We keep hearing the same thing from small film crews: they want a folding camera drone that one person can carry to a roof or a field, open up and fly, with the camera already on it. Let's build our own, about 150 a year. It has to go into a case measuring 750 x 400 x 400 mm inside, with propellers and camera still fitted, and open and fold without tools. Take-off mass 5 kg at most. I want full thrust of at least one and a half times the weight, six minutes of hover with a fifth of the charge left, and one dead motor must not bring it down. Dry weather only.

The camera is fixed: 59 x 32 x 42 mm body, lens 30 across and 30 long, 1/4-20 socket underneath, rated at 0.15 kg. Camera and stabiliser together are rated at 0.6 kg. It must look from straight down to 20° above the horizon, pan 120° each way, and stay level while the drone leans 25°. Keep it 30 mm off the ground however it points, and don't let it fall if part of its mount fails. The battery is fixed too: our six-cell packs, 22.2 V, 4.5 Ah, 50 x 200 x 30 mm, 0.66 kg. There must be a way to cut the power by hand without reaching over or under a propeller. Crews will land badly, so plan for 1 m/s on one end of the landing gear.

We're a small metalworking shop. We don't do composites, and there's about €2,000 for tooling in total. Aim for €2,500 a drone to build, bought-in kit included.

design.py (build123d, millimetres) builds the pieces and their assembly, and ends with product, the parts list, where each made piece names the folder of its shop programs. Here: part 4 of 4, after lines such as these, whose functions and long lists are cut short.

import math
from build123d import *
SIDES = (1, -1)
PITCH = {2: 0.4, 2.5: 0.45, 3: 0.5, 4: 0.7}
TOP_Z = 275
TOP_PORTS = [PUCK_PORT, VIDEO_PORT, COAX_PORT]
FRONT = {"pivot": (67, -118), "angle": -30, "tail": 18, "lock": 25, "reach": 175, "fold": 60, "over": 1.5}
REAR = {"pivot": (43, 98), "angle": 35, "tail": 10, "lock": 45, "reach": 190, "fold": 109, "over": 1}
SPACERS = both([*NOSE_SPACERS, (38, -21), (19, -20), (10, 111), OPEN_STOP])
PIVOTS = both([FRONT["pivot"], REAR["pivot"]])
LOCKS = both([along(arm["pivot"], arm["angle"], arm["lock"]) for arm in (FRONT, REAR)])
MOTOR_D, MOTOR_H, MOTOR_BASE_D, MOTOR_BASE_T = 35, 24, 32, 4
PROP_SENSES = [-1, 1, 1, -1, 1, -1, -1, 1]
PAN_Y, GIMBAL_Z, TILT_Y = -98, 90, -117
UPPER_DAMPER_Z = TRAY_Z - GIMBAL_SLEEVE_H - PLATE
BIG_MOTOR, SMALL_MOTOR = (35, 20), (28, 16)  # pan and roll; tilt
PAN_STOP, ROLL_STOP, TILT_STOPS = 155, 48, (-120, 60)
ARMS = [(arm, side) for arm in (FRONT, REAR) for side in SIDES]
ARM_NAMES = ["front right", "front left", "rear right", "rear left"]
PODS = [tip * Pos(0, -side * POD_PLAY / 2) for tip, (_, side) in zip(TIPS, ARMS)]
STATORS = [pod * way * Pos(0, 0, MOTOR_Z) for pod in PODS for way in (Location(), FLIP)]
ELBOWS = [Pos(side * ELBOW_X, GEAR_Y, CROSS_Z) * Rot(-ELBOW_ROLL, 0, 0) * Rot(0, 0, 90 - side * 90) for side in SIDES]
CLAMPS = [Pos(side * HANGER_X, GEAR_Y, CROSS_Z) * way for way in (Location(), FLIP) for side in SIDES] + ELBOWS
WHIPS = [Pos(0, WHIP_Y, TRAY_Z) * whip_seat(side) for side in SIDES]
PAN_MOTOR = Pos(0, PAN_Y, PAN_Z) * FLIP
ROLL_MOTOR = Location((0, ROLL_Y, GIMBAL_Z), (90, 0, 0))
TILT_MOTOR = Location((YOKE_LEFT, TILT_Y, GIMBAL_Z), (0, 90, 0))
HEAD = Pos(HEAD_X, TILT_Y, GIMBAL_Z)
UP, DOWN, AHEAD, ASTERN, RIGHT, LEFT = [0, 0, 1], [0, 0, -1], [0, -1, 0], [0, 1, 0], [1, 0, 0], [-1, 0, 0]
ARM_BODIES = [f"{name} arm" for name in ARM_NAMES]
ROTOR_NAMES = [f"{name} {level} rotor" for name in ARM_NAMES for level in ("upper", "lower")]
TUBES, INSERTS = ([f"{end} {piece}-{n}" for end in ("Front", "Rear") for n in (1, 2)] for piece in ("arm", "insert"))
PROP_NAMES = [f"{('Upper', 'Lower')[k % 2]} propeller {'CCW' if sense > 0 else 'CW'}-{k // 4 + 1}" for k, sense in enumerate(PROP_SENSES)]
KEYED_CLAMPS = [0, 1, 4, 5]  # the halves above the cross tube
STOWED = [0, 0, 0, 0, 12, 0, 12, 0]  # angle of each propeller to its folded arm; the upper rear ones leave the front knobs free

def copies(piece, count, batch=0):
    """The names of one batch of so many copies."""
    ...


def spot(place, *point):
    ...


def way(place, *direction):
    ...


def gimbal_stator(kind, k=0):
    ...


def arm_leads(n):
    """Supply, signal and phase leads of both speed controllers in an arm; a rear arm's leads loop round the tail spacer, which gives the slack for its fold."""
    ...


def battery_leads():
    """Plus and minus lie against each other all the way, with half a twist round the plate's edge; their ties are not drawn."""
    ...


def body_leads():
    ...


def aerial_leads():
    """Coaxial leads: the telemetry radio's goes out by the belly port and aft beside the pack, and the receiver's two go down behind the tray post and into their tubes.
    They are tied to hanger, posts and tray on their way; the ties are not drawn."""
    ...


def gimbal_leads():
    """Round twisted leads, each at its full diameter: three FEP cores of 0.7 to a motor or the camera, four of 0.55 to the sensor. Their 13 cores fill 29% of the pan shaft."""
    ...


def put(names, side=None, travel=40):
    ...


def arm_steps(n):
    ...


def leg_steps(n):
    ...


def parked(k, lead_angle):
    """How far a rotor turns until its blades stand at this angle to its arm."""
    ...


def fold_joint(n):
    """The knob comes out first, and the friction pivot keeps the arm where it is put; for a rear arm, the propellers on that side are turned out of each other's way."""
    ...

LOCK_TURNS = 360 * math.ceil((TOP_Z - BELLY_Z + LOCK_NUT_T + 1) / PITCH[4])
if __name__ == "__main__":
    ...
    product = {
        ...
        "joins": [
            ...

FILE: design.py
            *[[copy, "Cross tube-1", "press"] for copy in copies("Tube plug", 2)],
            *[[copy, "Power board-1", "solder"] for copy in copies("Controller socket", 8)],
            *[[f"Controller plug-{n}", f"Controller socket-{n}", "press"] for n in range(1, 9)],
            ["Lens-1", "Camera-1", "glue"],  # the front glass of the bought camera, held in its barrel as sold
            # The next five lines are double-sided tape, which peels off for a change
            *[[f"Controller tape-{k + 1}", copy, "glue"] for k in range(8) for copy in (f"Controller sled-{k // 2 + 1}", f"Speed controller-{k + 1}")],
            ["Battery pad-1", "Tray-1", "glue"], ["Whip holder-1", "Tray-1", "glue"], ["Stop pad-1", "Battery stop-1", "glue"],
            *[[copy, "Lower plate-1", "glue"] for copy in (*copies("Foam pad", 4), "Telemetry radio-1", "Receiver-1", "Bay liner-1")],
            *[["Flight controller-1", copy, "glue"] for copy in copies("Foam pad", 4)],
            ["Satellite puck-1", "Deck-1", "glue"], ["Video transmitter-1", "Top plate-1", "glue"],
            *[[copy, "Cross tube-1", "clamp"] for copy in (*copies("Tube clamp", 6), *copies("Leg elbow", 2))],
            *[[dowel, f"Tube clamp-{k + 1}", "press"] for dowel, k in zip(copies("Clamp dowel", 4), KEYED_CLAMPS)],
            *[[f"{a}-{n}", f"{b}-{n}", how] for n in (1, 2) for a, b, how in (("Leg", "Leg elbow", "glue"), ("Tee", "Leg", "clamp"), ("Tee pin", "Leg", "press"), ("Skid", "Tee", "glue"),
                                                                              ("Front skid cap", "Skid", "press"), ("Rear skid cap", "Skid", "press"))],
            *[[name, held, "tie"] for name in ("Front strap-1", "Rear strap-1") for held in ("Battery-1", "Tray-1")],  # closed by hook and loop
            *[[copy, f"{level} damper plate-1", "snap"] for copy in copies("Damper", 4) for level in ("Upper", "Lower")],
            *[[f"Drop plug-{n}", f"Damper-{n}", "press"] for n in (1, 2, 3, 4)],
            *[[f"Drop bolt-{n}", f"Drop {piece}-{n}", "glue"] for n in (1, 2, 3, 4) for piece in ("plug", "washer")],  # screwed in flush; thread-locker holds both bolt and washer
            *[[copy, "Pan arm-1", "press"] for copy in (*copies("Pan pin", 2), "Roll pin-1")], ["Tilt pin-1", "Camera cage-1", "press"],
            ["Idler outer ring-1", "Roll yoke-1", "glue"],  # retaining compound
            *[[bush, "Pan arm-1", "glue"] for bush in copies("Long cable bush", 2)], ["Thin cable bush-1", "Lower damper plate-1", "glue"],
            *[[bush, wall, "glue"] for bush, wall in zip(copies("Short cable bush", 3), ("Roll yoke-1", "Roll yoke-1", "Camera cage-1"))],
        ],
        "joints": [
            *[{"name": f"{name} lock", "type": "screw", "on": "frame", "moves": f"{name} knob", "at": [*LOCKS[n], TOP_Z], "axis": UP, "pitch": PITCH[4], "range": [0, LOCK_TURNS], "comes_out": True}
              for n, name in enumerate(ARM_NAMES)],
            *[fold_joint(n) for n in range(4)],
            *[{"name": name, "type": "hinge", "on": ARM_BODIES[k // 2], "moves": name, "at": spot(STATORS[k], 0, 0, MOTOR_H / 2), "axis": [0, 0, PROP_SENSES[k]]} for k, name in enumerate(ROTOR_NAMES)],
            {"name": "pan", "type": "hinge", "on": "frame", "moves": "pan", "at": spot(PAN_MOTOR, 0, 0, BIG_MOTOR[1] / 2), "axis": UP, "range": [-PAN_STOP, PAN_STOP]},
            {"name": "roll", "type": "hinge", "on": "pan", "moves": "roll", "at": spot(ROLL_MOTOR, 0, 0, BIG_MOTOR[1] / 2), "axis": AHEAD, "range": [-ROLL_STOP, ROLL_STOP]},
            {"name": "tilt", "type": "hinge", "on": "roll", "moves": "tilt", "at": spot(TILT_MOTOR, 0, 0, SMALL_MOTOR[1] / 2), "axis": LEFT, "range": list(TILT_STOPS)},
        ],
        "stops": [
            *[{"joint": f"{ARM_NAMES[n]} fold", "at": end, "between": [TUBES[n], "Nose wall-1"]} for n in (0, 1) for end in (-FRONT["over"], FRONT["fold"])],
            *[{"joint": f"{ARM_NAMES[n]} fold", "at": end, "between": [TUBES[n], f"Body spacer-{first + n - 2}"]} for n in (2, 3) for end, first in ((-REAR["over"], len(SPACERS) - 1), (REAR["fold"], len(SPACERS) + 1))],
            *[{"joint": "pan", "at": -side * PAN_STOP, "between": [pin, "Pan stop-1"]} for pin, side in zip(copies("Pan pin", 2), SIDES)],
            *[{"joint": "roll", "at": side * ROLL_STOP, "between": ["Roll yoke-1", "Roll pin-1"]} for side in SIDES],
            *[{"joint": "tilt", "at": end, "between": ["Tilt pin-1", "Roll yoke-1"]} for end in TILT_STOPS],
        ],
        # A rotor motor gives 0.023 N m an ampere: 0.2 N m at 9 A, 0.3 at 13 A; 8,000 rpm at most.
        "drives": [
            *[{"joint": name, "by": [f"Motor base-{k + 1}", f"Motor can-{k + 1}"], "rated": 0.2, "peak": 0.3, "speed": 48000} for k, name in enumerate(ROTOR_NAMES)],
            {"joint": "pan", "by": ["Gimbal motor base-1", "Gimbal motor rotor-1"], "rated": 0.08, "peak": 0.12, "speed": 90},
            {"joint": "roll", "by": ["Gimbal motor base-2", "Gimbal motor rotor-2"], "rated": 0.08, "peak": 0.12, "speed": 90},
            {"joint": "tilt", "by": ["Tilt motor base-1", "Tilt motor rotor-1"], "rated": 0.03, "peak": 0.045, "speed": 90},
        ],
        "tools": [{"on": "Camera cage-1", "at": spot(HEAD, 0, 0, 0), "payload_kg": 0.15}, {"on": "Upper damper plate-1", "at": [0, PAN_Y, UPPER_DAMPER_Z], "payload_kg": 0.6}],
        "balances": True,

        # Rails
        #   22.2 V, 26 A in hover and 106 A with every drive at its peak: battery (135 A), 150 A plug, 150 A fuse, 8 AWG leads, power board (shunts and planes for 110 A)
        #   22.2 V, 1.5 A at most: its own 2 A fuse on the power board, to the gimbal controller, which limits its motors to 12 V
        #   5 V, 1 A: its own fuse and 2 A converter on the power board, to the flight controller, which feeds puck, receiver and telemetry radio
        #   12 V, 0.5 A: its own fuse and 2 A converter on the power board, to the video transmitter, which feeds the camera; its plug fits no other socket
        # Loads
        #   each rotor motor: three 20 AWG phase leads from its own 25 A speed controller in the arm, which limits it to 13 A; no encoder, brake or fan
        #   each speed controller: red and black 18 AWG leads with an XT30 plug on the power board, and a signal lead from the flight controller
        #   pan, roll and tilt motors: a twisted lead of three 28 AWG cores each from the gimbal controller, through the hollow shafts
        #   gimbal controller: a signal lead from the flight controller, with the frame's heading; it finds the pan angle on the end stop at each start
        #   inertial sensor: a twisted lead of four 32 AWG cores from the gimbal controller
        # camera: 12 V, with a plug on the gimbal controller where the gimbal comes off
        #   current and voltage sensing: in the 5 V lead to the flight controller; the pack's monitor only warns, and nothing in the pack opens the supply
        #   compass: the paired supply leads leave 1.8 uT at the puck in hover; the flight controller takes that off in proportion to the sensed current
        #   aerials: a coaxial lead from the video transmitter and one from the telemetry radio, each to its SMA socket, and two from the receiver into the whip tubes
        # Failsafes, all flown under power
        #   link lost: it holds its place for 3 s, then flies home by the satellite puck and lands; without a satellite fix it sinks at 0.7 m/s and lands where it is
        #   battery low: at 3.6 V a cell it warns and flies home, at 3.4 V it lands where it is; the speed controllers' own low-voltage cut is off
        # Stop: only the pilot's guarded kill switch, or disarming on the ground, stops the rotors; the battery plug is the hard isolator.
        # Only the two battery leads are soldered to the power board, on the bench before it goes in. The gimbal's leads are threaded with bare crimped contacts, which then clip into their housings.
        # A speed controller keeps its plugs: they go ahead of the sled down the tube, each through its own channel of the insert, and come back the same way for a change.
        # Phase leads have bullet plugs in the arm and thin leads keyed plugs, which are not drawn
        "cables": [*[cable for n in range(4) for cable in arm_leads(n)], *battery_leads(), *body_leads(), *aerial_leads(), *gimbal_leads()],
        "order": [
            put("Lower plate-1"),
            put([*copies("Lock nut", 4), "Plate grommet-1", "Slit grommet-4"], DOWN),
            put(copies("Body spacer", len(SPACERS)) + copies("Pivot sleeve", 4), UP),
            put(copies("Belly screw", len(SPACERS + PIVOTS)), DOWN),
            put(copies("Lock washer", 4) + copies("Pivot washer", 4), UP),
            put(["Nose hanger-1", *copies("Side hanger", 2)], DOWN),
            put(copies("Hanger screw", 6), UP),
            put(copies("Tray post", 2), DOWN),
            put(copies("Post stud", 2), UP),
            put([f"Body spacer-{len(SPACERS) + n}" for n in (1, 2)], UP),
            put(copies("Board screw", 4), DOWN),
            put(copies("Board spacer", 4), UP),
            {"group": "power board", "steps": [put("Power board-1"), put([*copies("Controller socket", 8), "Lead grommet-1"], UP)]},
            put("@power board", UP),
            put(copies("Board nut", 4), UP),
            put([*copies("Foam pad", 4), "Telemetry radio-1", "Nose wall-1"], UP),
            put("Flight controller-1", UP),
            put(["Receiver-1", "Main fuse-1"], DOWN),
            put(copies("Fuse screw", 2), UP),
            put(["Battery socket-1", "Battery plug-1"], UP),
            put(copies("Socket screw", 2), DOWN),
            put("Bay liner-1", DOWN),
            *[step for n in range(4) for step in (*arm_steps(n), put(f"@{ARM_BODIES[n]}", UP, 90))],
            put(copies("Controller plug", 8), UP),
            put(copies("Pivot spring", 8)[::2], UP),
            put(copies("Pivot spring", 8)[1::2], UP),
            {"group": "top", "steps": [
                put("Top plate-1"), put([*copies("Deck post", 4), *copies("Slit grommet", len(TOP_PORTS)), "Video transmitter-1"], UP), put(copies("Deck screw", 4) + copies("Lock bush", 4), DOWN),
                put("Aerial socket-1", DOWN), put("Aerial washer-1", UP), put("Aerial nut-1", UP), put("Aerial-1", UP)]},
            put("@top", UP),
            put(copies("Top screw", len(SPACERS + PIVOTS)), UP),
            put("Deck-1", UP, 60),
            put([*copies("Deck screw", 4, 1), "Satellite puck-1"], UP, 60),
            *[step for n in (1, 2, 3, 4) for step in ({"group": f"lock {n}", "steps": [put(f"Lock knob-{n}"), put(f"Lock stud-{n}", DOWN), put(f"Knob washer-{n}", DOWN, 60)]}, put(f"@lock {n}", UP, 60))],
            {"group": "tray", "steps": [
                put("Tray-1"), put([*copies("Shelf bolt", 2), "Battery pad-1", "Battery stop-1", "Plate grommet-2", "Aerial socket-2"], UP), put(copies("Battery stop screw", 2), DOWN), put("Stop pad-1", ASTERN),
                put([*copies("Side shelf", 2), "Whip holder-1", "Aerial washer-2"], DOWN), put([*copies("Shelf knob", 2), "Aerial nut-2"], DOWN)]},
            put("@tray", DOWN),
            put(copies("Tray screw", 4) + copies("Shelf screw", 2), DOWN),
            *[{"group": f"clamp {k + 1}", "steps": [put(f"Tube clamp-{k + 1}"), put(dowel, way(CLAMPS[k], 0, 0, 1))]} for dowel, k in zip(copies("Clamp dowel", 4), KEYED_CLAMPS)],
            put("@clamp 1", DOWN),
            put("@clamp 2", DOWN),
            *[leg_steps(n) for n in (0, 1)],
            {"group": "landing gear", "steps": [
                put("Cross tube-1"), put("Tube plug-1", RIGHT), put("Tube plug-2", LEFT), put(["@leg 1"], way(ELBOWS[0], 0, 0, -1)), put(["@leg 2"], way(ELBOWS[0], 0, 0, -1)),
                put("@clamp 5", way(ELBOWS[0], 0, 0, 1)), put("@clamp 6", way(ELBOWS[0], 0, 0, 1)), put(copies("Elbow screw", 4), way(ELBOWS[0], 0, 0, 1))]},
            put("@landing gear", DOWN),
            put(copies("Tube clamp", 2, 1), DOWN),
            put(copies("Clamp screw", 4), DOWN),
            {"group": "cage", "steps": [put("Camera cage-1"), put("Short cable bush-3", LEFT), put("Tilt flange-1", LEFT), put([*gimbal_stator("Tilt"), "Tilt motor rotor-1"], LEFT),
                                        {"put": copies("Tilt rotor screw", 4), "path": [[12, 0, 0], [0, -30, 0]]}, put("Camera sensor-1", UP), put(copies("Sensor screw", 2), UP)]},
            {"group": "mount", "steps": [put("Upper damper plate-1"), put(copies("Damper", 4), DOWN), put([*copies("Drop plug", 4), "Plate grommet-3"], UP), put(copies("Gimbal bolt", 4), DOWN), put(copies("Gimbal sleeve", 4), UP)]},
            {"group": "pan arm", "steps": [put("Pan arm-1"), put(copies("Pan pin", 2), UP), put("Roll pin-1", AHEAD)]},
            {"group": "gimbal", "steps": [
                put("Lower damper plate-1"), put([*gimbal_stator("Gimbal"), "Gimbal motor rotor-1"], DOWN), put("Pan stop-1", DOWN), put([*copies("Pan base screw", 4), "Pan stop screw-1", "Thin cable bush-1"], UP),
                put(copies("Controller screw", 4), DOWN), put(copies("Controller spacer", 4), UP), put("Gimbal controller-1", UP), put(copies("Controller nut", 4), UP),
                put("@mount", UP), put(copies("Drop washer", 4), DOWN), put(copies("Drop bolt", 4), DOWN),
                put("@pan arm", DOWN), put(copies("Pan rotor screw", 4) + ["Long cable bush-1"], DOWN),
                put([*gimbal_stator("Gimbal", 1), "Gimbal motor rotor-2"], AHEAD), put(copies("Roll base screw", 4) + ["Long cable bush-2"], ASTERN),
                put("Roll yoke-1", AHEAD), put(copies("Roll rotor screw", 4) + ["Short cable bush-1"], AHEAD),
                put("@cage", AHEAD), put(copies("Tilt base screw", 4) + ["Short cable bush-2"], LEFT),
                put("Idler sleeve-1", RIGHT), put(["Idler inner ring-1", "Idler outer ring-1"], RIGHT), put("Idler screw-1", RIGHT), put("Tilt pin-1", RIGHT),
                put(["Camera-1", "Lens-1"], AHEAD), put("Camera screw-1", DOWN), put("Camera plate-1", AHEAD), put(copies("Camera plate screw", 4), AHEAD),
                put("Lens collar-1", AHEAD), put(copies("Collar screw", 2), AHEAD)]},
            put("@gimbal", DOWN),
            *[{"put": copies("Gimbal nut", 2, n), "path": [[0, 0, 10], [side * 60, 0, 0]]} for n, side in enumerate(SIDES)],
            put("Telemetry aerial-1", DOWN),
            *[put(tube, way(place, 0, 0, 1)) for tube, place in zip(copies("Whip tube", 2), WHIPS)],
            put("Battery-1", ASTERN, 220),
            {"put": ["Front strap-1", "Rear strap-1"], "in_place": "wound"},
            *[step for level, side in enumerate((UP, DOWN)) for step in (
                put(PROP_NAMES[level::2], side), put(copies("Propeller clamp", 8)[level::2], side), put([copy for k in range(level, 8, 2) for copy in copies("Propeller screw", 2, k)], side))],
        ],
        "show": [
            {"move": {**dict.fromkeys(ROTOR_NAMES, 900), "pan": 80, "tilt": -30}, "seconds": 1.2, "steady": True},
            {"move": {**dict.fromkeys(ROTOR_NAMES, 2160), "pan": -80, "roll": 25}, "seconds": 1.7, "steady": True},
            {"move": {**dict.fromkeys(ROTOR_NAMES, 3060), "pan": 0, "roll": -25, "tilt": -90}, "seconds": 1.2, "steady": True},
            {"move": {**{name: 3420 + parked(k, 25) for k, name in enumerate(ROTOR_NAMES)}, "roll": 0, "tilt": 0}, "seconds": 0.8, "steady": True},
            {"move": {f"{name} lock": LOCK_TURNS for name in ARM_NAMES}, "seconds": 0.4},
            {"move": {**{f"{name} fold": arm["fold"] for name, (arm, _) in zip(ARM_NAMES, ARMS)},
                      **{name: 3420 + parked(k, 25) + (STOWED[k] - 25) * PROP_SENSES[k] * ARMS[k // 2][1] for k, name in enumerate(ROTOR_NAMES)}}, "seconds": 1.5},
            {"move": {f"{name} lock": 0 for name in ARM_NAMES}, "seconds": 0.4},
        ],
        "spec": {
            "grams": 3800,
            "volts": 22.2,
            "loads": [{"on": f"Motor housing-{n + 1}", "newtons": 21, "way": UP, "at": spot(pod, 0, 0, 0)} for n, pod in enumerate(PODS)],  # full thrust of a coaxial pair
        },
    }
